**Kick-off: six-axis collaborative robot arm with force sensing**

Our integrators fit out medium-sized factories. They keep asking for an arm that loads machines, stacks boxes and sands parts beside people, without a fence. We plan 500 a year.

**Work**
- Carry 20 kg at a reach of 1700 mm, repeating within 0.1 mm.
- At least 100°/s at the three main axes and 150°/s at the wrist.
- Elbow travel of at least ±140°, every other axis ±300°.
- Measure contact at the tool up to 400 N and 40 N·m, and survive four times that.

**People**
- Designed to ISO 10218-1. Every axis must hold its load when power fails, and a trapped person must be freed without mains.
- Its state must show from all sides.
- No cables outside the arm.

**Fits**
- Stand: six M10 screws and two 8 mm dowels on a 210 mm circle; foot within a 300 mm square.
- Tool face: ISO 9409-1-50-4-M6, with two M8 eight-pin sockets close by.
- Our existing cabinet: 48 V DC, 60 A peak, 500 W on average, EtherCAT. Its one cable plugs into a panel socket with an M20 x 1.5 thread.

**Site**
- Indoors, with dust and splashes, IP54.
- No more than 85 kg, so that two fitters with a small hoist can mount it.
- Drive electronics must be reachable with the arm in place.

**Shop and suppliers**
We assemble and test in house and have our own lathes and machining centres. Regular suppliers cover sheet metal, welding, extrusion, forging, casting, plastics, composites, rubber, finishing and electronics, and we buy drive components from catalogues.

# The design

**What the shoulder has to lift**

The brief's hardest pose is the arm level with the load 1700 mm out. The payload alone asks 20 × 9.81 × 1.7 = 334 N·m at the shoulder. The arm's own weight adds about 300, so I estimate 635 N·m in all. At the elbow the lever is 875 mm: 172 N·m from the payload and roughly 95 from the arm, about 265 together.

The reach divides into 825 mm of upper arm, 746 mm of forearm and 129 mm of wrist offset, which makes 1700.

**Links side by side**

With both links in one plane, a 140° bend leaves 40° between them. Tubes of 68 and 46 mm radius then clear each other only beyond (68 + 46 cos 40°) / sin 40° = 161 mm from the elbow. The elbow would need an open fork that long, with a second bearing. I put the links in parallel planes instead, 215.5 and 46.6 mm beside the base axis. They pass each other, and the elbow gets ±165°. The wrist steps back towards the upper arm, so near the ends of that travel the tool can reach the shoulder. The controller has to keep them apart.

**Gears, motors and brakes**

A planetary gear with 3 arcminutes of backlash would let the tool wander 1.5 mm at 1.7 m. Strain wave gears have practically none, and their crossed roller bearing carries the link as well. I use three joint sizes for six axes: two shoulder, one elbow, three wrist.

| | Shoulder | Elbow | Wrist |
|---|---|---|---|
| Gear size, true ratio | 40, 161:1 | 32, 121:1 | 20, 101:1 |
| Average / peak torque, N·m | 586 / 841 | 281 / 459 | 64 / 107 |
| Motor torque, N·m | 6 | 3.4 | 0.9 |
| Brake, N·m | 8 | 5 | 1.2 |

The flexspline is held and the circular spline turns, so each ratio is one more than nominal. At 70% efficiency the shoulder motor gives 6 × 161 × 0.7 = 676 N·m continuously. Its 3600 rpm makes 134°/s, and I rate the axis at 120. The elbow motor gives 288 N·m and the wrist motor 64. Those axes are rated at 150 and 180°/s.

The level, loaded shoulder asks 8% more than its gear's average torque. The next gear size would cure that, but the size 40 flange is 170 mm across in a 180 mm housing, so both shoulder joints would grow. I accept the overload within the 841 N·m peak. The controller must keep the average over a cycle, and the brake holds that pose. The brake holds 8 × 161 = 1288 N·m at the output, twice the load.

At the wrist, the tool face lies up to √(129² + 163²) = 208 mm from the fourth axis, so the payload asks 41 N·m at the face. With the wrist's own weight that leaves room for a load centred only some 80 mm further out. Longer tools must carry less.

**One hollow joint, in three sizes**

Each joint is a T-shaped housing. From the output come gear, shaft seal, motor, brake, two encoders and a round drive board, all on one axis, and the motor's shaft is hollow. A second, slow tube turns with the output inside that shaft and carries the leads. An absolute 20-bit ring sits on this tube: one step is 6 µrad, or 0.01 mm at full reach. The motor shaft has its own ring.

The housings are A356. Milled from solid, a shoulder barrel alone starts as a 15 kg billet, before its branch. Gravity die casting with sand cores suits 3000 housings a year in three sizes. Base, arm tubes and elbow bend are sand cast, at 500 each. Only seats, sealing faces and holes are machined. Output flanges are turned from 7075 and motor shafts from 42CrMo4, which can be hardened for the seal track and ground for the bearings.

The arm tubes are sized for stiffness. At its waist the upper arm is 136 mm across with a 6 mm wall, I = 5.2 × 10⁶ mm⁴. The payload bends it by about 0.6 mm at the tool, taking the waist's section for the whole tube. Half the wall would nearly double that.

**Seams without flanges**

An axial bolt flange needs a ledge about 10 mm wide all round, which makes a 180 mm joint 200 mm and gives people corners to hit. I use a spigot in a socket with radial countersunk screws, and a silicone band over them. When the peak torque bends a shoulder seam, its worst screw takes 2 × 841 / (24 × 0.081) = 865 N, by friction and on its cone. The elbow seams have 24 M4. The wrist's socket is too short and stiff to be drawn in, so it is a close pilot, fitted warm, with 24 M3. The forearm's root, under its narrow band, has room for nothing larger than M3. It has 16 of them, so it is longer and bonded as well. It does not come apart again, but nothing behind it needs service.

**Leads that survive a full turn**

Slip rings would have to carry EtherCAT through every joint, and up to 60 A at the first. Instead, four loose leads run from board to board through tubes with bores of 34, 20 and 13 mm, and two of them go on to the tool. They are clamped at both ends of each tube and lie in a wave between, long enough for a full turn either way. The joints have no hard stops, so the controller alone protects the leads from more.

The motor rail feeds only the bridges. At J2's peak torque and 120°/s the joint gives 841 × 2.09 = 1.76 kW, which at the gear's 70% is 2.5 kW or 52 A, before the motor's own losses. That nearly fills the cabinet's 60 A, so the controller shares it out. A separate safety rail feeds the brakes and switches on the gate drivers' supply. Opening it closes every brake. The cabinet needs a release key that feeds that rail alone from a battery. A button on each board opens one brake, but only with the cap off.

**Feeling contact**

Motor current is too coarse for sanding. A friction error of 10% at the shoulder is 59 N·m, or about 35 N at full reach. So a 7075 flexure with four spokes, 10 × 9 mm, sits behind the tool plate and carries silicon gauges. The model's range is still 500 N and 50 N·m. That resolves finer steps, but the full 20 kg takes 196 N of it and leaves only 304 N for contact, so the tool board's amplifiers must be scaled to 700 N and 70 N·m. I estimate the flexure's spoke roots at 72% of yield at 250 N·m, so it has no overload stop. Soft gel alone closes its slots.

**Covers, assembly and service**

Caps are moulded ABS on foam gaskets. Three screws under a peel-off film release each joint's cap and uncover its board. The film is renewed each time. One light ring sits in the first joint's cap and one at the tool.

Each joint is built and tested on the bench. The first goes on the base, where its leads are drawn up from the cable socket before the sole is closed. The upper arm, with the second and third joints, follows as one group, then the forearm with the fourth, then the last two joints and the tool end. Caps and bands come last. Behind the brake plate everything is screwed, so boards, encoders and brake come off from the rear.

**Check against the brief**

- 20 kg at 1700 mm: met for part of each cycle only, within the gears' peak torques. The shoulder exceeds its average by 8% when level, and the load's offset at the wrist is limited. Is part of each cycle enough for the buyer, or should both shoulder joints grow to the next gear size?
- Repeatability 0.1 mm: to be tested.
- Speed: met by rating, 120, 120 and 150°/s at the main axes against 100, and 180 at the wrist against 150.
- Travel: met at the joints, ±165° at the elbow and ±360° elsewhere. On a column stand the second axis cannot swing right round, as the elbow would strike the column about 600 mm below the base. The controller has to stop it short; will the buyer accept less than ±300° there?
- Force range: 500 N and 50 N·m in the model, so 400 N and 40 N·m of contact are missed with the full 20 kg, centred 80 mm from the tool face. Together they ask 400 + 196 = 596 N and, with that load 94 mm from the spokes, 40 + 18 = 58 N·m. Amplifiers rescaled to 700 N and 70 N·m would cover that and leave room for the load's acceleration. The resolution would be two fifths coarser than with a range of 500 N. At full reach the shoulder's peak torque does not allow a push of 400 N upwards. Surviving four times the brief's range is to be tested.
- Holding without power: met by brake rating on all axes, with 1288, 5 × 121 = 605 and 1.2 × 101 = 121 N·m at the outputs against loads of about 635, 265 and 64. Freeing a person without mains is missed: the cabinet has no release key yet, and a joint's cap has to come off first; a freed joint sinks slowly. Before release the cabinet must have that key and its battery, to which the buyer has to agree, and each brake button must be within reach without tools and act only while the key is turned. Where the buttons go has to be worked out: one like the tool's, set in the wrist's cap, would end 3 mm above the board, lower than the tops of the plugs there. A test must also show that two helpers can then lift the level, loaded arm, with 635 / 1.7 = 374 N at the tool plus friction, while a third holds the shoulder's button. The model still lacks the release key and brake buttons that are within reach and act only with that key.
- ISO 10218-1: to be assessed and tested.
- State visible from all sides: two full rings, to be checked in use.
- No outside cables: met.
- Stand, tool face, tool sockets and the cabinet socket's thread: met, with six 11 mm holes and two 8 mm dowel holes on a 210 mm circle, four M6 on 50 mm round a 31.5 mm bore, two M8 eight-pin sockets and M20 x 1.5. The contacts of the cabinet's plug are to be checked. The foot is 240 mm across its sides and 260 across its corners.
- 48 V, 60 A: met with the controller's sharing. 500 W on average: to be tested.
- IP54: to be tested, first at the gel.
- Mass: met at 74 kg of the 85 allowed, to be weighed.
- Electronics reachable in place: met, by three screws a cap.
- 500 a year: the processes suit it.

design.py (build123d, millimetres) builds the pieces and their assembly, and ends with product, the parts list, where each made piece names the folder of its shop programs. Its other words: bodies: what moves as one, the first standing still; joins: how the copies of a body hold; joints: a tree, each at 0 in the pose drawn; flexible: thin and springy; couples: gears, screws, belts and cables; cables: drawn only; order: each copy with the way it comes from, and how far; show: about six seconds of the product at work; stands: false if it is held, hung or bolted down; mounted: what a wall, door or bench holds; yearly: how many are made in a year; spec: the ratings, loads, sizes and flows of such a product; drives: what moves each axis; tools: tool points with their payload; unit: two parts of one bought reducer or screw. Part 1 of 3:

FILE: design.py
"""Six-axis collaborative arm for 20 kg at 1700 mm, with a force sensor in the tool end."""

import math
from collections import defaultdict
from functools import cache

from build123d import *


class Sizes:
    def __init__(self, **sizes):
        self.__dict__.update(sizes)


# ---- Axes and pose
SHOULDER_HEIGHT, UPPER_ARM, FOREARM, WRIST_OFFSET = 230, 825, 746, 175.6
UPPER_ARM_LEAN, FOREARM_LEAN, TOOL_TURN = -38, 44.3, 5  # from upright, toward +x; about the tool axis

# ---- Fits and fasteners
# Screws and pillars go in with medium thread locker, which also seals their threads. It would crack ABS, so the screws of caps and cover have a dry polyamide patch, and the lamp board's go in dry.
LEAD_IN, SLIP, BOND = 0.5, 0.02, 0.04  # chamfer; play on the radius of a glued shaft and of the bonded stator
PILOT, CLOSE = 0.01, 0.005  # play on the radius of a pilot, H6/h5, and of a shaft's seat that centres a cam or ring
JOURNAL_GRIP, BEARING_GRIP = 0.005, 0.008  # onto a journal's radius, k5; off the radius of the front bearing's seat, N7
PITCH = {2: 0.4, 2.5: 0.45, 3: 0.5, 4: 0.7, 5: 0.8, 6: 1, 8: 1, 12: 1, 20: 1.5}  # fine from M8, for the sockets and the button
CLEARANCE = {2: 2.4, 2.5: 2.9, 3: 3.4, 4: 4.5, 5: 5.5, 6: 6.6}
HEAD = {2: 3.8, 2.5: 4.5, 3: 5.5, 4: 7, 5: 8.5, 6: 10}  # ISO 4762
SUNK_HEAD = {3: 5.6, 4: 7.5, 5: 11.2}  # DIN 965 for M3 and M4, whose small heads leave an edge in the narrow seams; else ISO 10642
KEY = {2: 1.5, 2.5: 2, 3: 2.5, 4: 3, 5: 4, 6: 5}
COUNTERBORE = {2.5: 5, 3: 6, 4: 7.5, 5: 9.5, 6: 11}

# ---- Seams: a spigot in a socket, clocked by a pin, sealed by an O-ring under its chamfer and held by radial screws under a rubber band.
# z = 0 is the band's shoulder. Only r and band can be seen
# At shoulder and elbow the spigot slides in, H8/f7; a third of the screws' pull then draws the thin socket onto it all round, so no play is left.
# At the drives' peak torques a screw takes 870 N at the shoulder and 570 at the elbow, by friction and on its cone.
# The wrist's socket is a short, stiff lip, so its spigot is a pilot, gauged to H6/h5; the socket is warmed by 30 K to take it. Closing that play takes 0.6 kN at most
# of a screw's 2.4 to 3 kN (1.4 N m); the rest grips with 270 N or more, against 210 N at the peak of 107 N m, and the screws are not bent.
# The forearm's band hides only M3, so that spigot is longer and bonded: 3 MPa at J3's peak. Nothing behind it needs service
SEAM_GAP, BAND_GAP, HEAD_SINK, SLOT_PLAY, SPIGOT_PLAY = 0.6, 0.3, 0.1, 0.1, 0.05
SEAM_CORD, SEAM_CHAMFER, BAND_STRETCH = 1, 1.4, 0.012  # the stretch is a share of the seat's size
SHOULDER_SEAM = Sizes(name="Shoulder", r=90, band=15, seat=88, bore=81, room=77, floor=-2, play=SPIGOT_PLAY, screw=(5, 16), count=24, level=6, pin=(5, 12), pin_out=6)
ELBOW_SEAM = Sizes(name="Elbow", r=74, band=11, seat=72.5, bore=67.5, room=64, floor=-2, play=SPIGOT_PLAY, screw=(4, 12), count=24, level=4.2, pin=(4, 10), pin_out=4)
FOREARM_SEAM = Sizes(name="Forearm", r=56, band=8, seat=54.5, bore=50.5, room=47, floor=-12, play=SPIGOT_PLAY, screw=(3, 10), count=16, level=3.1, pin=(3, 8), pin_out=3)
WRIST_SEAM = Sizes(name="Wrist", r=47.5, band=8, seat=46, bore=42.5, room=39.5, floor=-1.5, play=PILOT, screw=(3, 10), count=24, level=3.1, pin=(3, 8), pin_out=3)

# ---- Plugs, mated; they lie along x, and the wires leave at x = 0
# Width, length and height; the pins' pitch, holes and distance behind the wires' end; the two anchor legs: apart, ahead of the pins, and their slot; the side of y that is marked +
PLUGS = {
    "Power plug 60 A": Sizes(w=15.6, l=29.5, h=8.2, pitch=7.2, ways=2, hole=2.7, pins=27, legs=(13.5, 6, 1.7, 0.6), plus=1, sold="XT60PW-F socket with keyed plug, 2 ways, 60 A", grams=9),
    "Motor plug 60 A": Sizes(w=21, l=29.5, h=8.2, pitch=6.5, ways=3, hole=2.7, pins=27, legs=(19, 6, 1.7, 0.6), sold="MR60PW-F socket with keyed plug, 3 ways, 60 A", grams=12),
    "Power plug 30 A": Sizes(w=13.4, l=21.5, h=5.2, pitch=5, ways=2, hole=1.9, pins=19.5, legs=(11, 5, 1, 1), plus=-1, sold="XT30PW-F socket with keyed plug, 2 ways, 30 A", grams=3),
    "Motor plug 30 A": Sizes(w=15.5, l=21.5, h=5.2, pitch=3.5, ways=3, hole=1.9, pins=19.5, legs=(13, 5, 1, 1), sold="MR30PW-FB socket with keyed plug, 3 ways, 30 A", grams=4),
    **{f"Signal plug {n} way": Sizes(w=3.25 + 1.25 * n, l=7, h=4.3, pitch=1.25, ways=n, hole=0, sold=f"JST GH socket with latched plug, {n} ways, 1 A", grams=0.4) for n in (2, 3, 6, 8, 9)},
}

# ---- Drive boards: round, with a flat where the wires of the branch come up
# The supply and the bus come in on the side that "fed" names. The plugs at the flat stand at x, y; the others at a radius
BOARD_T, PILLAR_ANGLES, PILLAR_STUD, PILLAR_AF = 1.6, (60, 180, 300), 6, 5.5
READER_ANGLE, TUBE_PLUG_ANGLE, BRAKE_ANGLE = 100, 140, 140
LARGE_BOARD = dict(flat=53.5, pillars=39, pillar=12, motor=("Motor plug 60 A", 52, -9.5), power=("Power plug 60 A", 47.5, 18), data=(42, 34.5), thermistor=(50, -25))
ARM_BOARD = Sizes(name="Arm drive board", r=62, hole=17, fed="tube", tube_power="Power plug 60 A", tube_plugs=24, rim_plugs=59, **LARGE_BOARD)
ELBOW_BOARD = Sizes(name="Elbow drive board", r=60, hole=13, fed="branch", tube_power="Power plug 30 A", tube_plugs=18, rim_plugs=57, **LARGE_BOARD)
WRIST_BOARD = Sizes(name="Wrist drive board", r=38, hole=9, fed="branch", tube_power="Power plug 30 A", tube_plugs=13, rim_plugs=35.5,
                    flat=35, pillars=24, pillar=10, motor=("Motor plug 30 A", 32, -9), power=("Power plug 30 A", 32, 7), data=(24.5, 22.2), thermistor=(28.5, -21.2))
# The six MOSFETs of a large board stand in a row at BRIDGE_X, with a shunt behind each pair. They lie in a pad of gap filler on this block.
# They lose 16 W at J2's rated torque and 33 W at its peak; pad, block and the encoder plate's legs pass that to the housing with 1.1 K/W
BRIDGE_X, SHUNT_ASIDE, HEAT_BLOCK = 36, 0.7, Sizes(x=40.5, w=15, l=40, h=10, screws=24)
MOSFET, SHUNT = Sizes(body=(6, 5.2, 1.1), side=3.15, half=3.7), Sizes(body=(6.4, 3.2, 1.2), half=4.45)  # half the pitch and half the length on the board

# ---- Joints. z runs from the output to the cap, x along the branch; z = 0 is the branch's axis.
GASKET_T, GASKET_SQUEEZED, PANEL_T, CAP_FLOOR, CAP_PILOT, CAP_WELL = 2, 1.35, 0.5, 2.5, 2, 3.3
CAP_FILLET, PANEL_INSET = 1.5, 0.6  # half the wall or more, in both inside corners of a cap's dish; the panel ends short of that round
PLATE_SCREW_ANGLES, CAM_SCREWS, GEAR_SCREWS, SPLINE_SCREWS = (30, 150, 210, 330), 4, 12, 16
SHIM_ROOM, END_FLOAT, BELL_PILOT = 1.5, 0.05, 2
TUBE_FLOAT = 0.4  # the warm encoder plate lets go of the tube's bearing, which then lies between the plate's lip and the tube's shoulder, clear of the motor shaft
# An encoder ring is a magnetic rim on a hub, whose set screw bears on a flat; its reader stands on two pegs, so there is nothing to set.
# The set screws are tightened to 0.15 N m only, as the cable tubes are thin under them
RING = Sizes(rim=3, h=7, hub=4, screw=(2.5, 4), level=5, flat=0.5, angle=225)
READER = Sizes(l=9, w=16, h=6.5, gap=0.3, screws=11, engaged=4, pegs=5, peg=2)
# Grommet and wire guard are slit, and hold the leads in grooves 12% under their size. A cable tie draws the guard's collar shut; its key sits in a notch of the board
GROMMET_T, GROMMET_L, GUARD_GRIP, SIGNAL_D, LANE_GAP, LEAD_SQUEEZE, SLIT = 1, 5, 0.2, 2.4, 0.6, 0.12, 1.2
GUARD = Sizes(wall=1.3, flange=1.5, barb=0.6, key=1.2, collar=3.5, collar_wall=1, bead=0.7)
TIE = Sizes(w=1.8, t=0.8, head=3.2, head_h=2.4)


class Joint(Sizes):
    """One size of joint; the levels of its stack follow from the sizes of its parts."""

    def __init__(j, **sizes):
        super().__init__(**sizes)
        j.shoulder = j.front - j.seam.band  # of the socket that the output flange sits in
        j.spline_face = j.gear_seat - j.gear_l
        j.bulkhead = j.gear_seat + j.bulkhead_t
        j.bearing_seat = j.bulkhead - j.bearing_w
        j.stack = j.bulkhead + 2 + j.winding_l
        j.stack_end = j.stack + j.stack_l
        j.sleeve_end = j.stack_end + j.winding_l + j.lead_room
        j.plate_pilot = j.sleeve_end - 3
        j.brake = j.sleeve_end + j.plate_t
        j.disc = j.brake + j.brake_l - 5.1
        j.bell_foot = j.brake - BELL_PILOT
        j.bell_bore = j.brake_r + 0.5
        j.motor_ring = j.brake + j.brake_l + 1
        j.encoder_plate = j.motor_ring + RING.h + 1
        j.bell_top = j.encoder_plate + j.bell_t
        j.output_ring = j.bell_top + 0.5
        j.tube_end = j.output_ring + RING.h
        j.motor_ring_bore, j.output_ring_bore = j.square / 2 - 1, j.tube_bearing_r[0] - 0.5
        j.board_z = j.bell_top + j.board.pillar
        j.collar = -j.guard_depth - j.guard_floor  # of the wire guard, from the board's underside
        j.guard_end = j.collar - GUARD.collar - GUARD.bead
        j.cap_seat = j.board_z + BOARD_T + j.cap_pillar
        j.flange_floor = j.spline_face - j.front_seal[2] - 0.5
        j.cam_nose = j.flange_floor + 1
        j.cam_screw_seat = j.cam_nose + j.cam_screw[0] + 0.3
        j.shaft_nose = j.cam_screw_seat + j.cam_web
        j.flange_face = j.shoulder + j.seam.floor
        j.flange_hub = j.flange_face - j.hub_l


SHOULDER = Joint(
    name="Shoulder", seam=SHOULDER_SEAM, branch=SHOULDER_SEAM, board=ARM_BOARD,
    front=-96, neck=104.5, top=147, belly=93, crown=85, edge=10, blend=(95, 110), rim=76, slant=23,
    dish=57, dish_slope=5, dish_depth=4, housing_finish="#a8a9ab paint", cap_finish="#ececec plastic",
    wall=6, cap_wall=3, hub_l=6, bulkhead_t=21, sleeve_r=66, notch=16, notch_y=-9.5, lead_room=8, plate_t=11, plate_circle=62, plate_screw=(4, 20),
    gear=40, ratio=160, gear_seat=-48, gear_l=53, gear_r=85, gear_t=29, gear_circle=79, gear_screw=(6, 40), gear_grams=5100,
    spline_r=67.5, spline_l=22, spline_circle=61, spline_screw=(6, 16), spline_sink=6.4, cam_l=18, cam_web=5.5, cam_circle=25.5, cam_screw=(4, 12),
    o_rings=((142, 2), (105, 2)), seal=(58, 75, 8), front_seal=(65, 80, 6), bearing_r=(30, 39), bearing_w=10, bearing_kn=11.4, bearing_grams=104,
    motor_r=57.5, stack_l=50, winding_l=6.5, winding_r=54.7, air_gap_r=43.5, rotor_bore=36, slots=24, poles=28, motor_nm=6, rpm=3600, amps=60, motor_grams=(1120, 345, 685),
    shaft_bore=22, square=52, tube_r=21, tube_bore=17, brake_r=52, brake_l=23, brake_circle=46.5, brake_screw=(4, 30), brake_nm=8, brake_amps=0.35, brake_grams=850,
    bell_t=8, bell_screw=(4, 50), window=43, tube_bearing_r=(20, 25), tube_bearing_w=6, tube_bearing_kn=2.5, tube_bearing_grams=23,
    ring_r=32, guard_depth=13, guard_floor=3, wave=100, cap_pillar=20, riser=74, phase_d=3.6, wire_d=4.5, rated=586, peak=841, speed=120)
ELBOW = Joint(
    name="Elbow", seam=ELBOW_SEAM, branch=ELBOW_SEAM, board=ELBOW_BOARD,
    front=-80, neck=95.5, top=111, belly=77, crown=71, edge=9, blend=(79, 90), rim=66, slant=23,
    dish=48, dish_slope=4, dish_depth=3.5, housing_finish="#a8a9ab paint", cap_finish="#ececec plastic",
    wall=5, cap_wall=3, hub_l=5, bulkhead_t=16, sleeve_r=50.5, notch=16, notch_y=-9.5, lead_room=5, plate_t=8, plate_circle=46.5, plate_screw=(4, 16),
    gear=32, ratio=120, gear_seat=-39, gear_l=44, gear_r=71, gear_t=22, gear_circle=66, gear_screw=(5, 30), gear_grams=2940,
    spline_r=55, spline_l=20, spline_circle=50, spline_screw=(5, 16), spline_sink=5.4, cam_l=15, cam_web=4.5, cam_circle=16.5, cam_screw=(3, 10),
    o_rings=((116, 2), (85, 1.5)), seal=(38, 52, 7), front_seal=(45, 55, 5), bearing_r=(20, 26), bearing_w=7, bearing_kn=3.4, bearing_grams=33,
    motor_r=42.5, stack_l=33, winding_l=5.5, winding_r=40.3, air_gap_r=31.5, rotor_bore=25.5, slots=18, poles=20, motor_nm=3.4, rpm=3400, amps=41, motor_grams=(460, 170, 260),
    shaft_bore=14, square=35, tube_r=13, tube_bore=10, brake_r=42, brake_l=18, brake_circle=37.5, brake_screw=(3, 25), brake_nm=5, brake_amps=0.25, brake_grams=500,
    bell_t=6, bell_screw=(3, 40), window=35, tube_bearing_r=(12.5, 16), tube_bearing_w=4, tube_bearing_kn=1.1, tube_bearing_grams=7,
    ring_r=25, guard_depth=9, guard_floor=2, wave=130, cap_pillar=15, riser=65, phase_d=2.8, wire_d=2.4, rated=281, peak=459, speed=150)
WRIST = Joint(
    name="Wrist", seam=WRIST_SEAM, branch=WRIST_SEAM, board=WRIST_BOARD,
    front=-61, neck=60, top=80, belly=50, crown=47, edge=5.5, blend=(60, 58), rim=35.5, slant=27,
    dish=32, dish_slope=3, dish_depth=2.5, housing_finish="#ececec paint", cap_finish="#a8a9ab plastic",
    wall=4, cap_wall=2.5, hub_l=4, bulkhead_t=13, sleeve_r=37, notch=12, notch_y=-5.5, lead_room=6, plate_t=8, plate_circle=33.5, plate_screw=(3, 16),
    gear=20, ratio=100, gear_seat=-34, gear_l=29, gear_r=45, gear_t=14.5, gear_circle=42, gear_screw=(3, 20), gear_grams=810,
    spline_r=35, spline_l=13, spline_circle=31, spline_screw=(3, 14), spline_sink=0.5, cam_l=10, cam_web=3.8, cam_circle=11.75, cam_screw=(2.5, 8),
    o_rings=((74, 1.5), (54, 1)), seal=(28, 37, 4), front_seal=(35, 42, 4), bearing_r=(15, 21), bearing_w=7, bearing_kn=2.9, bearing_grams=26,
    motor_r=30, stack_l=18, winding_l=5, winding_r=28, air_gap_r=22, rotor_bore=16.5, slots=18, poles=20, motor_nm=0.9, rpm=3400, amps=12, motor_grams=(145, 60, 90),
    shaft_bore=9.5, square=25, tube_r=9, tube_bore=6.5, brake_r=29, brake_l=13, brake_circle=25.5, brake_screw=(2.5, 20), brake_nm=1.2, brake_amps=0.15, brake_grams=170,
    bell_t=6, bell_screw=(3, 35), window=24, tube_bearing_r=(8.5, 11.5), tube_bearing_w=4, tube_bearing_kn=1, tube_bearing_grams=4,
    ring_r=18, guard_depth=6, guard_floor=1.3, wave=175, cap_pillar=8, riser=41.5, phase_d=1.8, wire_d=2.4, rated=64, peak=107, speed=180)

UPPER_ARM_Y = SHOULDER.neck - SHOULDER.shoulder
WRIST_STEP = WRIST.neck - WRIST.shoulder
FOREARM_Y = WRIST_OFFSET - WRIST_STEP

# ---- Elbow bend and its cover
BEND = Sizes(name="Bend", seam=ELBOW_SEAM, branch=FOREARM_SEAM, board=ELBOW_BOARD, front=FOREARM_Y - UPPER_ARM_Y - ELBOW.shoulder,
             neck=86, top=84, belly=76.5, crown=69.5, edge=8, blend=(76, 74), rim=76, slant=0, dish=ELBOW.dish, dish_slope=ELBOW.dish_slope, dish_depth=ELBOW.dish_depth,
             wall=5, cap_wall=3, cap_seat=74, end_wall=67, end_pilot=62, end_hole=30)
GATE_POST = 2.4

# ---- Arm tubes: radii of the skin, by distance from the axis at their root
UPPER_TUBE = Sizes(root=SHOULDER, tip=ELBOW, span=UPPER_ARM, skin=((170, 87.5), (260, 79.5), (350, 72), (440, 68.2), (530, 68.2), (620, 71.2), (675, 73.3)),
                   wall=6, bores=(65, 54))
FORE_TUBE = Sizes(root=BEND, tip=WRIST, span=FOREARM, skin=((190, 52.5), (280, 49.5), (370, 47.2), (460, 45.8), (550, 45.6), (630, 46.7)),
                  wall=5, bores=(39.5, 31))

# ---- Base: rows of height, half width and fullness (2 is round)
BASE_TOP, FOOT_T = SHOULDER_HEIGHT + SHOULDER.shoulder, 14
BASE_FOOT, SOLE_EDGE = (120, 2.6), 0.5
BASE_ROWS = ((FOOT_T, 119.5, 2.6), (36, 107.5, 2.42), (60, 97.5, 2.22), (88, 92, 2.06), (BASE_TOP, 90, 2))
BASE_BOLTS, BASE_BOLT_CIRCLE, BASE_BOLT_HOLE, BASE_SPOT, BASE_SPOT_DEPTH = 6, 105, 11, 18, 1.5  # for M10
POCKET_R, POCKET_FLARE = 11.5, 22
BASE_ROOM, BASE_DOWEL, BASE_DOWEL_DEPTH, BASE_DOWEL_ANGLES = 84, 8, 10, (30, 150)
BASE_COVER = Sizes(r=97, t=1.5, seat=2.2, rebate=88, circle=92.5, screw=(3, 8), count=6)  # on a foam ring, sunk so deep that the highest DIN 965 head clears the stand
INLET_Z, INLET_SEAT, INLET_NOTCH = 16, 99, 30
# The cabinet's lead plugs into this socket, M20 x 1.5. Its own leads run up the first joint's tube
INLET_SOCKET = Sizes(thread=20, thread_l=8, across=22, l=22, mouth=16.5, depth=14, power=(3.6, 3.2), signal=(0.9, 6), pin_l=8)  # contacts: diameter, and distance from the axis

# ---- Light ring of the first cap
HALO = (132, 142)
TROUGH = Sizes(w=1.6, depth=0.7)  # under the inner half of the ring, for the glue and the mark of the ring's gate
LAMP_BOARD = Sizes(r=76.5, bore=63.5, z=139, circle=70, angles=(0, 120, 240), plug_r=64.5)

# ---- Tool end; z = 0 is the band's shoulder
TOOL_FACE, TOOL_HALO, TOOL_HALO_BORE, SENSOR_FACE, SENSOR_GAP = -94, (-79, -70), 44.5, -85, 0.5
TOOL_HALO_PLAY = 0.6  # the ring is bonded to its neck with clear silicone; with its gate's mark it ends short of the flexure, which seats on metal alone
FITTING_Z, FITTING_SEAT = -29, 46.4
FITTINGS = ((0, 8, 18), (180, 8, 18), (90, 12, 16))  # angle, thread and spot face of the two sockets and the button
BARREL_ROOM, LIGHT_HOLE, LIGHT_Z = 38, 4, -73.5
# The spokes bear five times the sensor's range below their yield, and the tool plate keeps clear of the rim under it, so there is no overload stop.
# Each spoke carries two full bridges of silicon gauges. The pair on its top, at both roots, reads the force along the axis (37 microstrain at 500 N) and the tilt (230 at 50 N m).
# The pair on its flanks, at half height by the rim, reads the side force (19 at 500 N) and the torque about the axis (60 at 50 N m). Only gel lies across them
SENSOR_TOP, SENSOR_CIRCLE, SENSOR_SCREWS, HUB_CIRCLE, TOOL_DOWEL, DOWEL_HOLE = -76, 41.6, 8, 20.5, (3, 8), 3.1
SPOKES, SPOKE_R, SPOKE_L, SPOKE_W, SPOKE_SLOT, GAUGE, GAUGES_APART = 4, 30, 12, 10, 4, (3, 5, 1), 8
FLANK_R, FLANK_Z = 32.5, (SENSOR_TOP + SENSOR_FACE) / 2
# The board stands on the flexure's rim; a hole over each spoke passes the plug of its gauges
TOOL_BOARD = Sizes(r=37.5, spacer=5, circle=33, angles=(45, 135, 225, 315), gauge_plugs=23.5, plugs=19, holes=29.5, hole=10)
TOOL_BOARD_Z = SENSOR_TOP + TOOL_BOARD.spacer
ISO_CIRCLE, ISO_THREAD, ISO_PIN, ISO_BORE = 25, 6, 6, 31.5  # ISO 9409-1-50-4-M6

UP, DOWN = (Align.CENTER, Align.CENTER, Align.MIN), (Align.CENTER, Align.CENTER, Align.MAX)
FLIP = Rot(180, 0, 0)


# ---- Helpers
def sin(angle):
    return math.sin(math.radians(angle))


def cos(angle):
    return math.cos(math.radians(angle))


def evenly(count, start=0):
    return [start + 360 * k / count for k in range(count)]


def on_circle(radius, z, angles):
    return [Rot(0, 0, a) * Pos(radius, 0, z) for a in angles]


def radially(radius, z, angles):
    """Places whose z points away from the axis."""
    return [place * Rot(0, 90, 0) for place in on_circle(radius, z, angles)]


def chamfered(points):
    """Corners (r, z); a third number breaks that corner."""
    out = []
    for k, (r, z, *size) in enumerate(points):
        if not size:
            out.append((r, z))
            continue
        for other in (points[k - 1], points[(k + 1) % len(points)]):
            f = size[0] / math.dist((r, z), other[:2])
            out.append((r + f * (other[0] - r), z + f * (other[1] - z)))
    return out


def section(points):
    with BuildSketch(Plane.XZ) as sketch:
        Polygon(*chamfered(points), align=None)
    return sketch.sketch


def curved_section(curve, *corners):
    """A section with one curved side, closed through the corners."""
    with BuildSketch(Plane.XZ) as sketch:
        with BuildLine():
            Spline(*curve)
            Polyline(*chamfered([curve[-1], *corners, curve[0]]))
        make_face()
    return sketch.sketch


def ring_section(inner, outer, z0, z1):
    return section([(inner, z0), (outer, z0), (outer, z1), (inner, z1)])


def revolved(sketch):
    with BuildPart() as body:
        revolve(sketch, Axis.Z)
    return body.part


def thread_depths(d, engaged):
    """Depth of the thread and of its core hole, for a screw that goes in so far."""
    return round(engaged + 2 * PITCH[d], 1), round(engaged + 5 * PITCH[d], 1)


def drill(places, d, depth):
    with Locations(*places):
        Cylinder(d / 2, depth, align=DOWN, mode=Mode.SUBTRACT)


def tap(places, d, engaged):
    thread, core = thread_depths(d, engaged)
    drill(places, d, thread)
    drill(places, d - PITCH[d], core)


def counterbore(places, d, depth, through):
    drill(places, COUNTERBORE[d], depth)
    drill(places, CLEARANCE[d], through)


def countersink_d(d):
    return SUNK_HEAD[d] + 2 * HEAD_SINK


def countersink(places, d, through):
    hole, cone, run_out = CLEARANCE[d] / 2, countersink_d(d) / 2, 0.6  # in a seam it runs out into the shoulder, under the band
    cutter = revolved(section([(0, run_out), (cone + run_out, run_out), (hole, hole - cone), (hole, -through), (0, -through)]))
    with Locations(*places):
        add(cutter, mode=Mode.SUBTRACT)


# ---- Seams
def seam_screws(seam, radius):
    return radially(radius, seam.level, evenly(seam.count, 180 / seam.count))


def seam_pin(seam, radius):
    return radially(radius, seam.level, [0])


def seam_engaged(seam):
    return seam.screw[1] - (seam.seat - HEAD_SINK - seam.bore)


def spigot_r(seam):
    return seam.bore - seam.play


def pin_hole_depth(seam):
    return seam.pin[1] - seam.pin_out


def slot_floor(seam):
    return seam.level - seam.pin[0] / 2 - 0.5


def socket(seam, at):
    """Adds the band's seat at that place, and cuts the bore, the pin's slot and the countersinks."""
    end = seam.band - SEAM_GAP
    bore = revolved(section([(0, seam.floor), (seam.bore, seam.floor), (seam.bore, end - LEAD_IN), (seam.bore + 2 * LEAD_IN, end + LEAD_IN), (0, end + LEAD_IN)]))
    with Locations(at):
        Cylinder(seam.seat, end, align=UP)
        add(bore, mode=Mode.SUBTRACT)
    with Locations(at * Pos(seam.seat, 0, slot_floor(seam))):
        Box(20, seam.pin[0] + SLOT_PLAY, seam.band, align=UP, mode=Mode.SUBTRACT)
    countersink([at * place for place in seam_screws(seam, seam.seat)], seam.screw[0], seam.seat - seam.bore + 1)


def branch_socket(j):
    return Pos(j.neck, 0, 0) * Rot(0, 90, 0)


@cache
def make_band(seam):
    bore, width = round(seam.seat * (1 - BAND_STRETCH), 1), seam.band - BAND_GAP  # as moulded; once stretched on, its skin stands up to 1 proud of r
    with BuildPart() as band:
        revolve(section([(bore, 0), (seam.r, 0, 0.3), (seam.r, width, 0.3), (bore, width)]), Axis.Z)
    return band.part


# ---- The skin of a T-housing
def skin(j, z):
    """Radius of the barrel, which is fullest at the branch."""
    end_r, end_z = (j.seam.r, j.front) if z < 0 else (j.crown, j.top - j.edge)
    return j.belly - (j.belly - end_r) * (z / end_z) ** 2


def skin_curve(j, z0, z1, inset=0):
    return [(skin(j, z) - inset, z) for z in (z0 + (z1 - z0) * k / 8 for k in range(9))]


@cache
def barrel(j, inset=0):
    with BuildPart() as body:
        with BuildSketch(Plane.XZ):
            with BuildLine():
                side = Spline(*skin_curve(j, j.front, j.top - j.edge, inset))
                edge = TangentArc(side @ 1, (j.crown - j.edge - 1, j.top - inset), tangent=side % 1)
                Polyline(edge @ 1, (0, j.top - inset), (0, j.front), side @ 0)
            make_face()
        revolve(axis=Axis.Z)
    return body.part.rotate(Axis.Z, 180)


@cache
def collar(j):
    """The blend from the round neck of the branch out onto the barrel."""
    rows, count, (front, rear) = [[] for _ in range(9)], 40, j.blend
    wrap = min(math.degrees(math.asin(j.branch.r / j.belly)) + 16, 86)
    for angle in evenly(count):
        z = cos(angle) * (rear + front + cos(angle) * (rear - front)) / 2
        outward = Vector(cos(wrap * sin(angle)), sin(wrap * sin(angle)), 0)
        start = Vector(j.neck, j.branch.r * sin(angle), j.branch.r * cos(angle))
        end = outward * (skin(j, z) - 0.25) + Vector(0, 0, z)
        leave = start - Vector((start.X - end.X) / 2, 0, 0)
        arrive = end + (start - end - outward * (start - end).dot(outward)) / 2
        for k, row in enumerate(rows):
            u = k / 8
            row.append(start * (1 - u) ** 3 + leave * 3 * u * (1 - u) ** 2 + arrive * 3 * u * u * (1 - u) + end * u**3)
    rows.append([Vector(0, 0.9 * p.Y, p.Z) for p in rows[-1]])
    *wires, foot = [Wire([Edge.make_spline(row, periodic=True, parameters=list(range(count + 1)))]) for row in rows]
    return Solid(Shell([Face(wires[0]), *Shell.make_loft(wires).faces(), *Shell.make_loft([wires[-1], foot], ruled=True).faces(), Face(foot)])).fix()


def rim_plane(j, offset=0):
    return Plane((0, 0, j.rim), (cos(j.slant), 0, sin(j.slant)), (-sin(j.slant), 0, cos(j.slant))).offset(offset)


def rim_outline(j, inset, count=36):
    """Points round the slanted rim, in its own plane."""
    points = []
    for angle in evenly(count):
        r = j.belly
        for _ in range(4):
            r = skin(j, j.rim + r * cos(angle) * sin(j.slant) / cos(j.slant)) - inset
        points.append((r * cos(angle) / cos(j.slant), r * sin(angle)))
    return points


def housing_bores(j):
    """The machined seats, from the front to the motor sleeve's end."""
    seal_r, bearing_r, ledge = j.seal[1] / 2, j.bearing_r[1] - BEARING_GRIP, j.winding_r + 0.6
    web_r, pilot = j.bearing_r[0] + 3 + j.wall / 4, j.gear_seat - 6
    return [(j.gear_r + 0.5, j.front - 1), (j.gear_r + 0.5, pilot - 1), (j.gear_r + PILOT, pilot), (j.gear_r + PILOT, j.gear_seat),
            (seal_r, j.gear_seat, LEAD_IN), (seal_r, j.gear_seat + j.seal[2]), (min(web_r, seal_r - 1), j.gear_seat + j.seal[2]), (min(web_r, seal_r - 1), j.bearing_seat),
            (bearing_r, j.bearing_seat), (bearing_r, j.bulkhead, LEAD_IN), (ledge, j.bulkhead), (ledge, j.stack),
            (j.motor_r + BOND, j.stack), (j.motor_r + BOND, j.sleeve_end, LEAD_IN), (j.sleeve_r, j.sleeve_end)]


def housing_room(j, bores):
    """The room along the axis: the bores, and the cable way round the motor sleeve."""
    wall = skin_curve(j, j.bulkhead + 3, j.top, j.wall)
    return curved_section(wall, (0, j.top), (0, bores[0][1]), *bores, (j.sleeve_r + 0.6, j.bulkhead, 2.5), (wall[0][0] - 3, j.bulkhead))


def branch_room(j, reach):
    """The room in the branch; the barrel's wall runs on across it round the gear."""
    drum, inner = j.seam.r + 1.5, j.sleeve_r + 3
    wall = section([(0, j.front), (drum, j.front), (drum, j.bulkhead + 4, 2), (inner, j.bulkhead + 4), (inner, j.top), (0, j.top)])
    with BuildPart() as room:
        with Locations(Rot(0, 90, 0)):
            Cylinder(j.branch.room, reach + 5, align=UP)
        revolve(wall.rotate(Axis.Z, 180), Axis.Z, mode=Mode.SUBTRACT)
        fillet([edge for edge in room.edges().filter_by(GeomType.BSPLINE) if (edge @ 0.5).Z < j.bulkhead + 2], 2)
    return room.part


def lead_notch(j, more=0):
    """The gap in the sleeve for the motor's leads."""
    with BuildPart() as notch:
        with Locations((j.motor_r - 8, j.notch_y, j.stack_end + 1)):
            Box(j.sleeve_r - j.motor_r + 9.5, j.notch, j.sleeve_end - j.stack_end + more, align=(Align.MIN, Align.CENTER, Align.MIN))
    return notch.part


def gear_screws(j, z):
    return [place * FLIP for place in on_circle(j.gear_circle, z, evenly(GEAR_SCREWS, 180 / GEAR_SCREWS))]


def plate_screws(j, z):
    return on_circle(j.plate_circle, z, PLATE_SCREW_ANGLES)


def plate_engaged(j):
    return j.plate_screw[1] - (j.bell_foot - j.sleeve_end)


@cache
def make_housing(j):
    with BuildPart() as housing:
        add(barrel(j))
        add(collar(j))
        split(bisect_by=rim_plane(j), keep=Keep.BOTTOM)
        revolve(housing_room(j, housing_bores(j)), Axis.Z, mode=Mode.SUBTRACT)
        add(branch_room(j, j.neck + 1), mode=Mode.SUBTRACT)
        socket(j.branch, branch_socket(j))
        add(lead_notch(j), mode=Mode.SUBTRACT)
        tap(gear_screws(j, j.gear_seat), j.gear_screw[0], j.gear_screw[1] - j.gear_t)
        tap(plate_screws(j, j.sleeve_end), j.plate_screw[0], plate_engaged(j))
    return housing.part


# ---- Caps
def dish_outline(j, grow):
    half = j.dish - j.dish_slope + grow
    return 2 * half, 2 * half, half - 0.3 * j.dish


def dish(j, inset=0):
    """The sunk, rounded square in the end of a cap."""
    with BuildPart() as hollow:
        for z, grow in ((j.top - j.dish_depth, 0), (j.top + j.dish_depth, 2 * j.dish_slope)):
            with BuildSketch(Plane.XY.offset(z - inset)):
                RectangleRounded(*dish_outline(j, grow + 0.4 * inset))
        loft()
        if not inset:
            fillet(hollow.edges().group_by(Axis.Z)[0], CAP_FILLET)
    return hollow.part


def cap_screws(j, z):
    return on_circle(j.board.pillars, z, PILLAR_ANGLES)


def cap_shell(j, plane, pilot=CAP_PILOT):
    """The end of the barrel beyond the plane, with its dish and three sunk bosses that slip over the pillars."""
    floor, foot, roof = j.cap_seat + CAP_FLOOR, j.cap_seat - pilot, j.top - j.dish_depth
    root = (CAP_WELL + 1.7, roof - j.cap_wall)
    with BuildSketch(Plane.XZ) as outline:
        Polygon((0, foot), (CAP_WELL + 1.5, foot), root, (root[0] + 0.9, root[1]), (root[0] + 0.9, roof - 1), (0, roof - 1), align=None)
        fillet(outline.vertices().sort_by_distance((*root, 0))[0], 0.8)
    boss = revolved(outline.sketch)
    seat = [(CAP_WELL, j.cap_seat), (CAP_WELL + 0.1, foot + 0.4), (CAP_WELL + 0.9, foot - 0.4)] if pilot else [(CLEARANCE[3] / 2, foot - 0.4)]
    well = revolved(section([(0, roof + 0.2), (CAP_WELL + 0.1, roof + 0.2), (CAP_WELL - 0.1, floor), (CLEARANCE[3] / 2, floor), (CLEARANCE[3] / 2, j.cap_seat), *seat, (0, foot - 0.4)]))
    with BuildPart() as room:
        add(barrel(j, j.cap_wall))
        add(dish(j, j.cap_wall), mode=Mode.SUBTRACT)
        ceiling = room.faces().filter_by(Plane.XY).sort_by(Axis.Z)[-1]
        fillet(ceiling.inner_wires()[0].edges(), CAP_FILLET)
    with BuildPart() as skirt:  # the wall beyond the rim
        with Locations(plane.location):
            Box(400, 400, 300, align=DOWN)
        with Locations((0, 0, roof - j.cap_wall - 0.5)):
            Cylinder(1.1 * j.dish, 10, align=UP, mode=Mode.SUBTRACT)
    with BuildPart() as shell:
        add(barrel(j))
        add(dish(j), mode=Mode.SUBTRACT)
        add(room.part, mode=Mode.SUBTRACT)
        add(skirt.part, mode=Mode.SUBTRACT)
        with Locations(*cap_screws(j, 0)):
            add(boss)
            add(well, mode=Mode.SUBTRACT)
    return shell.part


@cache
def make_cap(j):
    return cap_shell(j, rim_plane(j, GASKET_SQUEEZED))


def halo_slice(plane, top):
    with BuildPart() as piece:
        add(barrel(SHOULDER))
        add(barrel(SHOULDER, SHOULDER.cap_wall), mode=Mode.SUBTRACT)
        split(bisect_by=plane, keep=Keep.TOP)
        split(bisect_by=Plane.XY.offset(top), keep=Keep.BOTTOM)
    return piece.part


@cache
def make_lamp_cap():
    inner, z, floor = skin(SHOULDER, HALO[0]) - SHOULDER.cap_wall, HALO[0], HALO[0] - TROUGH.depth
    with BuildPart() as cap:
        add(halo_slice(rim_plane(SHOULDER, GASKET_SQUEEZED), z))
        revolve(section([(inner - 2, floor - 2), (inner + 1, floor - 2), (inner + 1, z), (inner - 0.3, z), (inner - 0.7, z + 2.5), (inner - 2.1, z + 2.5)]), Axis.Z)  # tongue
        revolve(section([(inner - 0.2, floor), (inner + TROUGH.w - 0.1, floor), (inner + TROUGH.w, z), (inner - 0.3, z)]), Axis.Z, mode=Mode.SUBTRACT)
    return cap.part


@cache
def make_cap_light_ring():
    return halo_slice(Plane.XY.offset(HALO[0]), HALO[1])


def lamp_screws(z):
    return [place * FLIP for place in on_circle(LAMP_BOARD.circle, z, LAMP_BOARD.angles)]


@cache
def make_lamp_lid():
    roof, lip = SHOULDER.top - SHOULDER.cap_wall, LAMP_BOARD.r + 1
    with BuildPart() as lid:
        add(cap_shell(SHOULDER, Plane.XY.offset(HALO[1])))
        revolve(section([(lip, LAMP_BOARD.z), (lip + 1.3, LAMP_BOARD.z), (lip + 1.6, HALO[1]), (lip + 2.5, HALO[1]), (lip + 2.5, roof), (lip - 0.1, roof + 0.5)]), Axis.Z)  # lip
        with Locations(*on_circle(LAMP_BOARD.circle, LAMP_BOARD.z, LAMP_BOARD.angles)):  # bosses of the lamp board
            Cone(2.4, 2.6, roof + 0.5 - LAMP_BOARD.z, align=UP)
        drill(lamp_screws(LAMP_BOARD.z), 1.7, 5.6)
    return lid.part


@cache
def make_bend_cover():
    lip, roof = BEND.end_pilot - 0.2, BEND.top - BEND.cap_wall + 1
    with BuildPart() as cover:
        add(cap_shell(BEND, rim_plane(BEND, GASKET_SQUEEZED), pilot=0))
        revolve(section([(lip - 1.5, BEND.cap_seat + 0.4), (lip - 0.1, BEND.cap_seat + 0.4, 0.3), (lip, roof), (lip - 1.7, roof)]), Axis.Z)
        with BuildSketch(Plane.XZ) as post:  # takes the gate, over the bend's open end
            root = (GATE_POST / 2 + 0.1, BEND.top - BEND.dish_depth - BEND.cap_wall)
            Polygon((0, BEND.cap_seat), (GATE_POST / 2, BEND.cap_seat), root, (GATE_POST, root[1]), (GATE_POST, root[1] + 1), (0, root[1] + 1), align=None)
            fillet(post.vertices().sort_by_distance((*root, 0))[0], 0.8)
        revolve(axis=Axis.Z)
    return cover.part


@cache
def make_panel(j):
    """Self-adhesive film over the cap's screws; it is peeled off for service, and renewed."""
    with BuildPart() as panel:
        with BuildSketch():
            RectangleRounded(*dish_outline(j, -PANEL_INSET))
        extrude(amount=PANEL_T)
    return panel.part


def gasket_insets(j):
    return 0.5, j.wall


@cache
def make_gasket(j):
    with BuildPart() as gasket:
        with BuildSketch():
            for inset, mode in zip(gasket_insets(j), (Mode.ADD, Mode.SUBTRACT)):
                with BuildLine():
                    Spline(*rim_outline(j, inset), periodic=True)
                make_face(mode=mode)
        extrude(amount=GASKET_T)
    return gasket.part


# ---- Base, arm tubes and elbow bend
BASE_SOCKET = Pos(0, 0, BASE_TOP) * Rot(0, 0, 90)
INLET = Pos(0, -INLET_SEAT, INLET_Z) * Rot(90, 0, 0)
BEND_SOCKET = Pos(0, 0, BEND.front) * FLIP


def base_outline(z, half, fullness):
    reach = lambda a: half / (abs(cos(a)) ** fullness + abs(sin(a)) ** fullness) ** (1 / fullness)
    return Wire([Edge.make_spline([(reach(a) * cos(a), reach(a) * sin(a), z) for a in evenly(48, 30)], periodic=True, parameters=list(range(49)))])


def base_body(sole=0):
    """The flared body, from its sole up to the band, with the bolt pockets."""
    rows = [base_outline(*row) for row in BASE_ROWS]
    foot = base_outline(sole, BASE_FOOT[0] - sole / 28, BASE_FOOT[1])
    with BuildPart() as pocket:
        with BuildSketch(Plane.XY.offset(FOOT_T + BASE_SPOT_DEPTH)):
            with BuildLine():
                x, y = -POCKET_R * sin(POCKET_FLARE), POCKET_R * cos(POCKET_FLARE)
                ThreePointArc((x, y), (-POCKET_R, 0), (x, -y))
                mouth = x + 40 * cos(POCKET_FLARE), y + 40 * sin(POCKET_FLARE)
                Polyline((x, -y), (mouth[0], -mouth[1]), mouth, (x, y))
            make_face()
        extrude(amount=BASE_TOP - FOOT_T, taper=-1.2)
        fillet(pocket.edges().group_by(Axis.Z)[0].sort_by(Axis.X)[:3], 2.2)
    with BuildPart() as body:
        add(Solid(Shell([Face(foot), *Shell.make_loft([foot, rows[0]], ruled=True).faces(), *Shell.make_loft(rows).faces(), Face(rows[-1])])).fix())
        with PolarLocations(BASE_BOLT_CIRCLE, BASE_BOLTS):
            add(pocket.part, mode=Mode.SUBTRACT)
    return body.part


def base_room(z0, z1):
    return section([(0, z0), (BASE_ROOM, z0), (BASE_ROOM, 0), (BASE_ROOM - 2, 85), (SHOULDER_SEAM.room, 105), (SHOULDER_SEAM.room, z1), (0, z1)])


def base_bolts(z):
    return on_circle(BASE_BOLT_CIRCLE, z, evenly(BASE_BOLTS))


def base_dowels():
    return [place * FLIP for place in on_circle(BASE_BOLT_CIRCLE, 0, BASE_DOWEL_ANGLES)]


def sole_recess():
    c = BASE_COVER
    return [(c.r + 0.3, 0), (c.r + 0.3, c.seat), (c.rebate, c.seat), (c.rebate, c.seat + GASKET_SQUEEZED)]


def cover_screws(z):
    return [place * FLIP for place in on_circle(BASE_COVER.circle, z, evenly(BASE_COVER.count))]


COVER_ENGAGED = BASE_COVER.screw[1] + HEAD_SINK - BASE_COVER.t
BASE_GASKET = (BASE_ROOM + 0.5, BASE_COVER.rebate - 0.3)


@cache
def make_base_cover():
    with BuildPart() as cover:
        Cylinder(BASE_COVER.r, BASE_COVER.t, align=UP)
        countersink(cover_screws(0), BASE_COVER.screw[0], BASE_COVER.t + 1)
    return cover.part


@cache
def make_base_gasket():
    with BuildPart() as gasket:
        revolve(ring_section(*BASE_GASKET, 0, GASKET_T), Axis.Z)
    return gasket.part


@cache
def make_base():
    with BuildPart() as base:
        add(base_body())
        revolve(base_room(-1, BASE_TOP + 1), Axis.Z, mode=Mode.SUBTRACT)
        revolve(section([(0, 0), *sole_recess(), (0, sole_recess()[-1][1])]), Axis.Z, mode=Mode.SUBTRACT)
        tap(cover_screws(BASE_COVER.seat), BASE_COVER.screw[0], COVER_ENGAGED)
        socket(SHOULDER_SEAM, BASE_SOCKET)
        drill(base_bolts(FOOT_T + 5), BASE_SPOT, 5)
        drill(base_bolts(FOOT_T), BASE_BOLT_HOLE, FOOT_T)
        drill(base_dowels(), BASE_DOWEL, BASE_DOWEL_DEPTH)
        with BuildSketch(Plane(INLET)):  # notch of the cable inlet
            with Locations((0, -INLET_NOTCH / 2)):
                SlotCenterToCenter(INLET_NOTCH, INLET_NOTCH, rotation=90)
        extrude(amount=30, mode=Mode.SUBTRACT)
        chamfer(base.faces().sort_by(Axis.Z)[0].outer_wire().edges(), SOLE_EDGE)
        drill([INLET], INLET_SOCKET.thread, INLET_SEAT - BASE_ROOM + 2)
    return base.part


def tube_length(tube):
    return tube.span - tube.root.neck - tube.tip.neck


def tube_ends(tube):
    return (tube.root.branch, Location()), (tube.tip.branch, Pos(0, 0, tube_length(tube)) * FLIP)


def tube_skin(tube):
    root, tip = tube.root.branch, tube.tip.branch
    return [(root.r, root.band), *[(r, x - tube.root.neck) for x, r in tube.skin], (tip.r, tube_length(tube) - tip.band)]


def tube_room(tube, past):
    curve = [(r - tube.wall, z) for r, z in tube_skin(tube)[1:-1]]
    root, tip, length = tube.root.branch, tube.tip.branch, tube_length(tube)
    return curved_section(curve, (tube.bores[1], length - tip.band - 8), (tube.bores[1], length + past), (0, length + past), (0, -past), (tube.bores[0], -past), (tube.bores[0], root.band + 8))


@cache
def make_arm_tube(tube):
    root, tip, length = tube.root.branch, tube.tip.branch, tube_length(tube)
    with BuildPart() as arm:
        revolve(curved_section(tube_skin(tube), (spigot_r(tip), length - tip.band), (spigot_r(tip), length - tip.floor, SEAM_CHAMFER), (0, length - tip.floor),
                               (0, root.floor), (spigot_r(root), root.floor, SEAM_CHAMFER), (spigot_r(root), root.band)), Axis.Z)
        revolve(tube_room(tube, 1 - root.floor), Axis.Z, mode=Mode.SUBTRACT)
        for seam, end in tube_ends(tube):  # blind, since they lie outside the O-ring
            tap([end * place for place in seam_screws(seam, seam.bore)], seam.screw[0], seam_engaged(seam))
            drill([end * place for place in seam_pin(seam, seam.bore)], seam.pin[0], pin_hole_depth(seam))
    return arm.part


def bend_room(front, rear, hole=BEND.end_hole):
    wall = skin_curve(BEND, BEND.front + 18, BEND.end_wall - 4, BEND.wall)
    return curved_section(wall, (wall[-1][0] - 4, BEND.end_wall), (hole, BEND.end_wall), (hole, rear), (0, rear), (0, front), (BEND.seam.room, front), (BEND.seam.room, BEND.front + 6))


@cache
def make_elbow_bend():
    with BuildPart() as bend:
        add(barrel(BEND))
        add(collar(BEND))
        split(bisect_by=rim_plane(BEND), keep=Keep.BOTTOM)
        revolve(bend_room(BEND.front - 1, BEND.top), Axis.Z, mode=Mode.SUBTRACT)
        drill([branch_socket(BEND)], 2 * BEND.branch.room, BEND.neck)
        socket(BEND.seam, BEND_SOCKET)
        socket(BEND.branch, branch_socket(BEND))
        drill([Pos(0, 0, BEND.rim)], 2 * BEND.end_pilot, BEND.rim - BEND.cap_seat)
        drill(cap_screws(BEND, BEND.cap_seat), 3, BEND.cap_seat - BEND.end_wall)
    return bend.part


# ---- Made parts of a joint, all in the joint's frame
def flange_profile(j):
    """Outside from the hub to the rim, then inside back to the hub."""
    rim, bore = j.front - SEAM_GAP, j.tube_r - 0.5
    hub, seal = bore + 3.5, j.front_seal[1] / 2
    outside = [(hub, j.flange_hub, LEAD_IN), (hub, j.flange_face), (spigot_r(j.seam), j.flange_face, SEAM_CHAMFER), (spigot_r(j.seam), rim, 0.3)]
    inside = [(j.spline_r + PILOT, rim, LEAD_IN), (j.spline_r + PILOT, j.spline_face), (seal, j.spline_face, LEAD_IN), (seal, j.flange_floor), (bore, j.flange_floor, 0.3), (bore, j.flange_hub)]
    return outside, inside


def spline_screws(j, z):
    return [place * FLIP for place in on_circle(j.spline_circle, z, evenly(SPLINE_SCREWS, 180 / SPLINE_SCREWS + 180 / j.seam.count))]  # between the seam's screws


def spline_screw_seat(j):
    return j.flange_face + j.spline_sink


@cache
def make_output_flange(j):
    seam, shoulder = j.seam, Pos(0, 0, j.shoulder)
    with BuildPart() as flange:
        revolve(section(sum(flange_profile(j), [])), Axis.Z)
        counterbore(spline_screws(j, j.flange_face), j.spline_screw[0], spline_screw_seat(j) - j.flange_face, j.spline_face - j.flange_face)
        tap([shoulder * place for place in seam_screws(seam, seam.bore)], seam.screw[0], seam_engaged(seam))
        drill([shoulder * place for place in seam_pin(seam, seam.bore)], seam.pin[0], pin_hole_depth(seam))
    return flange.part


def shaft_profile(j):
    """From the nose in the wave generator to the encoder's seat. The seal runs on the nose's diameter, 2 under the bearing's seat, so the bearing passes clear of its track."""
    journal, relief, collar_r, rotor = j.bearing_r[0] + JOURNAL_GRIP, j.bearing_r[0] - 0.5, j.rotor_bore + 1.5, j.rotor_bore - SLIP
    abutment, nose, ring = min(j.bearing_r[0] + 2, rotor - 0.3), j.seal[0] / 2 - CLOSE, j.motor_ring_bore - CLOSE
    return [(nose, j.shaft_nose, 0.3), (nose, j.bearing_seat - 2), (journal, j.bearing_seat), (journal, j.bulkhead), (abutment, j.bulkhead), (abutment, j.bulkhead + 1.5),
            (collar_r, j.bulkhead + 1.5), (collar_r, j.stack - 2), (rotor, j.stack - 2), (rotor, j.plate_pilot - 2.5), (abutment, j.plate_pilot - 1.5), (abutment, j.plate_pilot),
            (journal, j.plate_pilot), (journal, j.plate_pilot + j.bearing_w), (relief, j.plate_pilot + j.bearing_w + 1.5), (relief, j.motor_ring),
            (ring, j.motor_ring), (ring, j.motor_ring + RING.h, 0.3)]


def cam_screws(j, z):
    return [place * FLIP for place in on_circle(j.cam_circle, z, evenly(CAM_SCREWS))]


def ring_flat(bore, foot):
    """Cuts the flat for an encoder ring's set screw."""
    with Locations(Rot(0, 0, RING.angle) * Pos(bore - RING.flat, 0, foot)):
        Box(2, bore, RING.h, align=(Align.MIN, Align.CENTER, Align.MIN), mode=Mode.SUBTRACT)


@cache
def make_motor_shaft(j):
    outside = shaft_profile(j)
    with BuildPart() as shaft:
        revolve(section([(j.shaft_bore, outside[0][1]), *outside, (j.shaft_bore, outside[-1][1])]), Axis.Z)
        with BuildSketch(Plane.XY.offset(j.disc - 1)):  # square for the brake disc
            Circle(j.bearing_r[0])
            Rectangle(j.square, j.square, mode=Mode.SUBTRACT)
        extrude(amount=j.motor_ring - j.disc + 2, mode=Mode.SUBTRACT)
        ring_flat(j.motor_ring_bore, j.motor_ring)
        tap(cam_screws(j, j.shaft_nose), j.cam_screw[0], j.cam_screw[1] - j.cam_web)
    return shaft.part


def cable_tube_profile(j):
    seat, journal, ring = j.tube_r - 0.5 - SLIP, j.tube_bearing_r[0] - CLOSE, j.output_ring_bore - CLOSE
    return [(seat, j.flange_hub, LEAD_IN), (seat, j.flange_floor), (j.tube_r, j.flange_floor), (j.tube_r, j.encoder_plate - TUBE_FLOAT),
            (journal, j.encoder_plate - TUBE_FLOAT), (journal, j.output_ring, 0.2), (ring, j.output_ring), (ring, j.tube_end, 0.3)]


@cache
def make_cable_tube(j):
    with BuildPart() as tube:
        revolve(section([(j.tube_bore, j.flange_hub), *cable_tube_profile(j), (j.tube_bore, j.tube_end)]), Axis.Z)
        ring_flat(j.output_ring_bore, j.output_ring)
    return tube.part


def shim_seat(j):
    return j.plate_pilot + j.bearing_w + SHIM_ROOM


def brake_plate_profile(j):
    """Outside from the pilot to the rear face, then inside back to the front."""
    front, rear = j.motor_r + BOND - PILOT, j.bell_bore - PILOT  # pilots in the housing and in the encoder plate
    outside = [(front, j.plate_pilot, LEAD_IN), (front, j.sleeve_end), (j.sleeve_r, j.sleeve_end), (j.sleeve_r, j.bell_foot, 0.3), (rear, j.bell_foot), (rear, j.brake, 0.3)]
    inside = [(j.bearing_r[0] + 2, j.brake), (j.bearing_r[0] + 2, shim_seat(j)), (j.bearing_r[1], shim_seat(j)), (j.bearing_r[1], j.plate_pilot, LEAD_IN)]
    return outside, inside


def brake_screws(j, z):
    return on_circle(j.brake_circle, z, PILLAR_ANGLES)


def bell_screws(j, z):
    return on_circle(j.plate_circle, z, PILLAR_ANGLES)

@cache
def make_brake_plate(j):
    with BuildPart() as plate:
        revolve(section(sum(brake_plate_profile(j), [])), Axis.Z)
        drill(plate_screws(j, j.bell_foot), CLEARANCE[j.plate_screw[0]], j.plate_t)
        drill(bell_screws(j, j.bell_foot), j.bell_screw[0], j.plate_t)
        tap(brake_screws(j, j.brake), j.brake_screw[0], j.brake_screw[1] - j.brake_l)
    return plate.part


def reader_place(j, rear):
    """A reader's foot on the encoder plate: the output's at the rear, the motor's at the front."""
    place = Rot(0, 0, READER_ANGLE if rear else -READER_ANGLE) * Pos(j.ring_r + READER.gap + READER.l / 2, 0, j.bell_top if rear else j.encoder_plate)
    return place if rear else place * FLIP


def reader_screws(j, rear):
    return [reader_place(j, rear) * Pos(0, side * READER.screws / 2, -j.bell_t) * FLIP for side in (-1, 1)]


def reader_pegs():
    return [Pos(side * READER.pegs / 2, 0, 0) for side in (-1, 1)]


def block_place(j):
    return Pos(HEAT_BLOCK.x, j.board.motor[2], j.bell_top)


def block_screws(z):
    return [Pos(0, side * HEAT_BLOCK.screws / 2, z) for side in (-1, 1)]


WINDOW_ANGLES = [angle + 60 for angle in PILLAR_ANGLES]


def bell_profile(j):
    """Outside from the foot to the top; then inside from the foot's pilot over the bearing's seat to the top."""
    seat, lip, floor = j.tube_bearing_r[1] - BEARING_GRIP, j.tube_bearing_r[1] - 1, j.encoder_plate + j.tube_bearing_w
    outside = [(j.sleeve_r, j.bell_foot, 0.3), (j.sleeve_r, j.bell_top, 0.3)]
    inside = [(j.bell_bore, j.bell_foot, 0.3), (j.bell_bore, j.encoder_plate), (seat, j.encoder_plate, 0.3), (seat, floor), (lip, floor), (lip, j.bell_top)]
    return outside, inside


@cache
def make_encoder_plate(j):
    """A bell on three wide legs over the brake. It centres the tube's bearing and both readers, and takes the board's heat to the housing."""
    outside, inside = bell_profile(j)
    with BuildPart() as plate:
        revolve(section(outside + inside[::-1]), Axis.Z)
        with Locations(*on_circle(j.window, j.encoder_plate, WINDOW_ANGLES)):
            Box(j.sleeve_r, 2 * j.sleeve_r, j.encoder_plate - j.bell_foot, align=(Align.MIN, Align.CENTER, Align.MAX), mode=Mode.SUBTRACT)
        drill(bell_screws(j, j.bell_top), CLEARANCE[j.bell_screw[0]], j.bell_top - j.bell_foot)
        drill(cap_screws(j, j.bell_top), 3, j.bell_t)
        for rear in (True, False):
            drill(reader_screws(j, rear), CLEARANCE[2], j.bell_t)
            drill([reader_place(j, rear) * peg for peg in reader_pegs()], READER.peg, j.bell_t)
        if j is not WRIST:
            drill([block_place(j) * place for place in block_screws(0)], CLEARANCE[3], j.bell_t)
    return plate.part


@cache
def make_heat_block():
    with BuildPart() as block:
        Box(HEAT_BLOCK.w, HEAT_BLOCK.l, HEAT_BLOCK.h, align=UP)
        drill(block_screws(HEAT_BLOCK.h), 3, HEAT_BLOCK.h)
    return block.part


# ---- Boards
def round_at(r, angle, turn=0):
    return r * cos(angle), r * sin(angle), angle + turn


def drive_plugs(board):
    """Each plug's kind, the place where its wires leave it, and their way."""
    return {"branch power": (*board.power, 0), "branch data": ("Signal plug 9 way", *board.data, 0),
            "tube power": (board.tube_power, *round_at(board.tube_plugs, -TUBE_PLUG_ANGLE, 180)), "tube data": ("Signal plug 9 way", *round_at(board.tube_plugs, TUBE_PLUG_ANGLE, 180)),
            "motor": (*board.motor, 0), "thermistor": ("Signal plug 2 way", *board.thermistor, 0), "brake": ("Signal plug 3 way", *round_at(board.rim_plugs, BRAKE_ANGLE)),
            "output encoder": ("Signal plug 6 way", *round_at(board.rim_plugs, READER_ANGLE)), "motor encoder": ("Signal plug 6 way", *round_at(board.rim_plugs, -READER_ANGLE))}


LAMP_OUTLET = ("Signal plug 2 way", -ARM_BOARD.rim_plugs + 5, 0, 180)  # fitted on the first joint only
LAMP_INLET = ("Signal plug 2 way", -LAMP_BOARD.plug_r, 0, 0)
TOOL_PLUGS = {name: (f"Signal plug {ways} way", *round_at(TOOL_BOARD.plugs, angle, 180))
              for (name, ways), angle in zip((("data", 9), ("socket 2", 8), ("button", 2), ("socket 1", 8)), TOOL_BOARD.angles)}
GAUGE_PLUGS = [("Signal plug 6 way", *round_at(TOOL_BOARD.gauge_plugs, angle)) for angle in evenly(SPOKES)]


def plug_place(plug):
    _, x, y, way = plug
    return Pos(x, y, BOARD_T) * Rot(0, 0, way)


def pin_holes(plugs):
    for plug in plugs:
        p = PLUGS[plug[0]]
        if p.hole:
            row, (apart, ahead, length, width) = plug_place(plug) * Pos(-p.pins, 0, 0), p.legs
            drill([row * Pos(0, (k - (p.ways - 1) / 2) * p.pitch, 0) for k in range(p.ways)], p.hole, BOARD_T)
            with BuildPart(mode=Mode.PRIVATE) as leg:
                with BuildSketch():
                    SlotOverall(length, width) if length > width else Circle(width / 2)
                extrude(amount=-BOARD_T)
            with Locations(*[row * Pos(ahead, side * apart / 2, 0) for side in (-1, 1)]):
                add(leg.part, mode=Mode.SUBTRACT)


@cache
def make_drive_board(board):
    with BuildPart() as pcb:
        with BuildSketch():
            Circle(board.r)
            Circle(board.hole, mode=Mode.SUBTRACT)
            with Locations((-board.hole, 0)):  # notch for the wire guard's key
                Circle(GUARD.key, mode=Mode.SUBTRACT)
            with Locations((board.flat, 0)):
                Rectangle(50, 150, align=(Align.MIN, Align.CENTER), mode=Mode.SUBTRACT)
        extrude(amount=BOARD_T)
        drill(on_circle(board.pillars, BOARD_T, PILLAR_ANGLES), 3.2, BOARD_T)
        pin_holes(drive_plugs(board).values())
    return pcb.part


@cache
def make_lamp_board():
    with BuildPart() as pcb:
        revolve(ring_section(LAMP_BOARD.bore, LAMP_BOARD.r, 0, BOARD_T), Axis.Z)
        drill(on_circle(LAMP_BOARD.circle, BOARD_T, LAMP_BOARD.angles), 2.4, BOARD_T)
    return pcb.part


@cache
def make_tool_board():
    with BuildPart() as pcb:
        Cylinder(TOOL_BOARD.r, BOARD_T, align=UP)
        drill(on_circle(TOOL_BOARD.circle, BOARD_T, TOOL_BOARD.angles), 3.2, BOARD_T)
        drill(on_circle(TOOL_BOARD.holes, BOARD_T, evenly(SPOKES)), TOOL_BOARD.hole, BOARD_T)
    return pcb.part


# ---- Tool end
def barrel_profile():
    """Outside from the sensor's end to the socket's, then inside back."""
    seam, (low, high) = WRIST_SEAM, TOOL_HALO
    end = seam.band - SEAM_GAP
    outside = [(TOOL_HALO_BORE, low, 0.3), (TOOL_HALO_BORE, high), (seam.r, high), (seam.r, 0), (seam.seat, 0), (seam.seat, end)]
    inside = [(seam.bore, end, LEAD_IN), (seam.bore, seam.floor), (BARREL_ROOM, seam.floor), (BARREL_ROOM, low, SEAM_CHAMFER)]
    return outside, inside


def sensor_screws(z):
    return [place * FLIP for place in on_circle(SENSOR_CIRCLE, z, evenly(SENSOR_SCREWS))]


def hub_screws(z):
    return [place * FLIP for place in on_circle(HUB_CIRCLE, z, evenly(SENSOR_SCREWS, 180 / SENSOR_SCREWS))]


def rim_dowel(z):
    return [place * FLIP for place in on_circle(SENSOR_CIRCLE, z, [90 / SENSOR_SCREWS])]


def hub_dowel(z):
    return [place * FLIP for place in on_circle(HUB_CIRCLE, z, [90])]


def tool_board_screws(z):
    return on_circle(TOOL_BOARD.circle, z, TOOL_BOARD.angles)


def light_holes():
    return radially(TOOL_HALO_BORE, LIGHT_Z, evenly(SENSOR_SCREWS, 180 / SENSOR_SCREWS))


SENSOR_SCREW, SENSOR_SCREW_SEAT, HUB_SCREW, HUB_SCREW_SEAT, TOOL_BOARD_SCREW = (3, 10), SENSOR_FACE + 3.2, (4, 12), TOOL_FACE + 4.3, (3, 12)
PLATE_TOP = SENSOR_FACE - SENSOR_GAP
TOOL_BOARD_ENGAGED = TOOL_BOARD_SCREW[1] - BOARD_T - TOOL_BOARD.spacer


@cache
def make_tool_barrel():
    with BuildPart() as shell:
        revolve(section(sum(barrel_profile(), [])), Axis.Z)
        socket(WRIST_SEAM, Location())
        for angle, thread, spot in FITTINGS:
            drill(radially(WRIST_SEAM.r, FITTING_Z, [angle]), spot, WRIST_SEAM.r - FITTING_SEAT)
            drill(radially(WRIST_SEAM.r, FITTING_Z, [angle]), thread, WRIST_SEAM.r - BARREL_ROOM + 1)
        drill(light_holes(), LIGHT_HOLE, TOOL_HALO_BORE - BARREL_ROOM + 1)
        tap(sensor_screws(TOOL_HALO[0]), SENSOR_SCREW[0], SENSOR_SCREW_SEAT + SENSOR_SCREW[1] - TOOL_HALO[0])
        drill(rim_dowel(TOOL_HALO[0]), TOOL_DOWEL[0], TOOL_DOWEL[1] / 2)
    return shell.part


@cache
def make_tool_light_ring():
    low, high, r = TOOL_HALO[0] + TOOL_HALO_PLAY, TOOL_HALO[1], WRIST_SEAM.r
    with BuildPart() as ring:
        revolve(section([(TOOL_HALO_BORE + 0.25, low), (r, low), (r - 0.1, high), (TOOL_HALO_BORE + 0.15, high, 0.3)]), Axis.Z)
    return ring.part
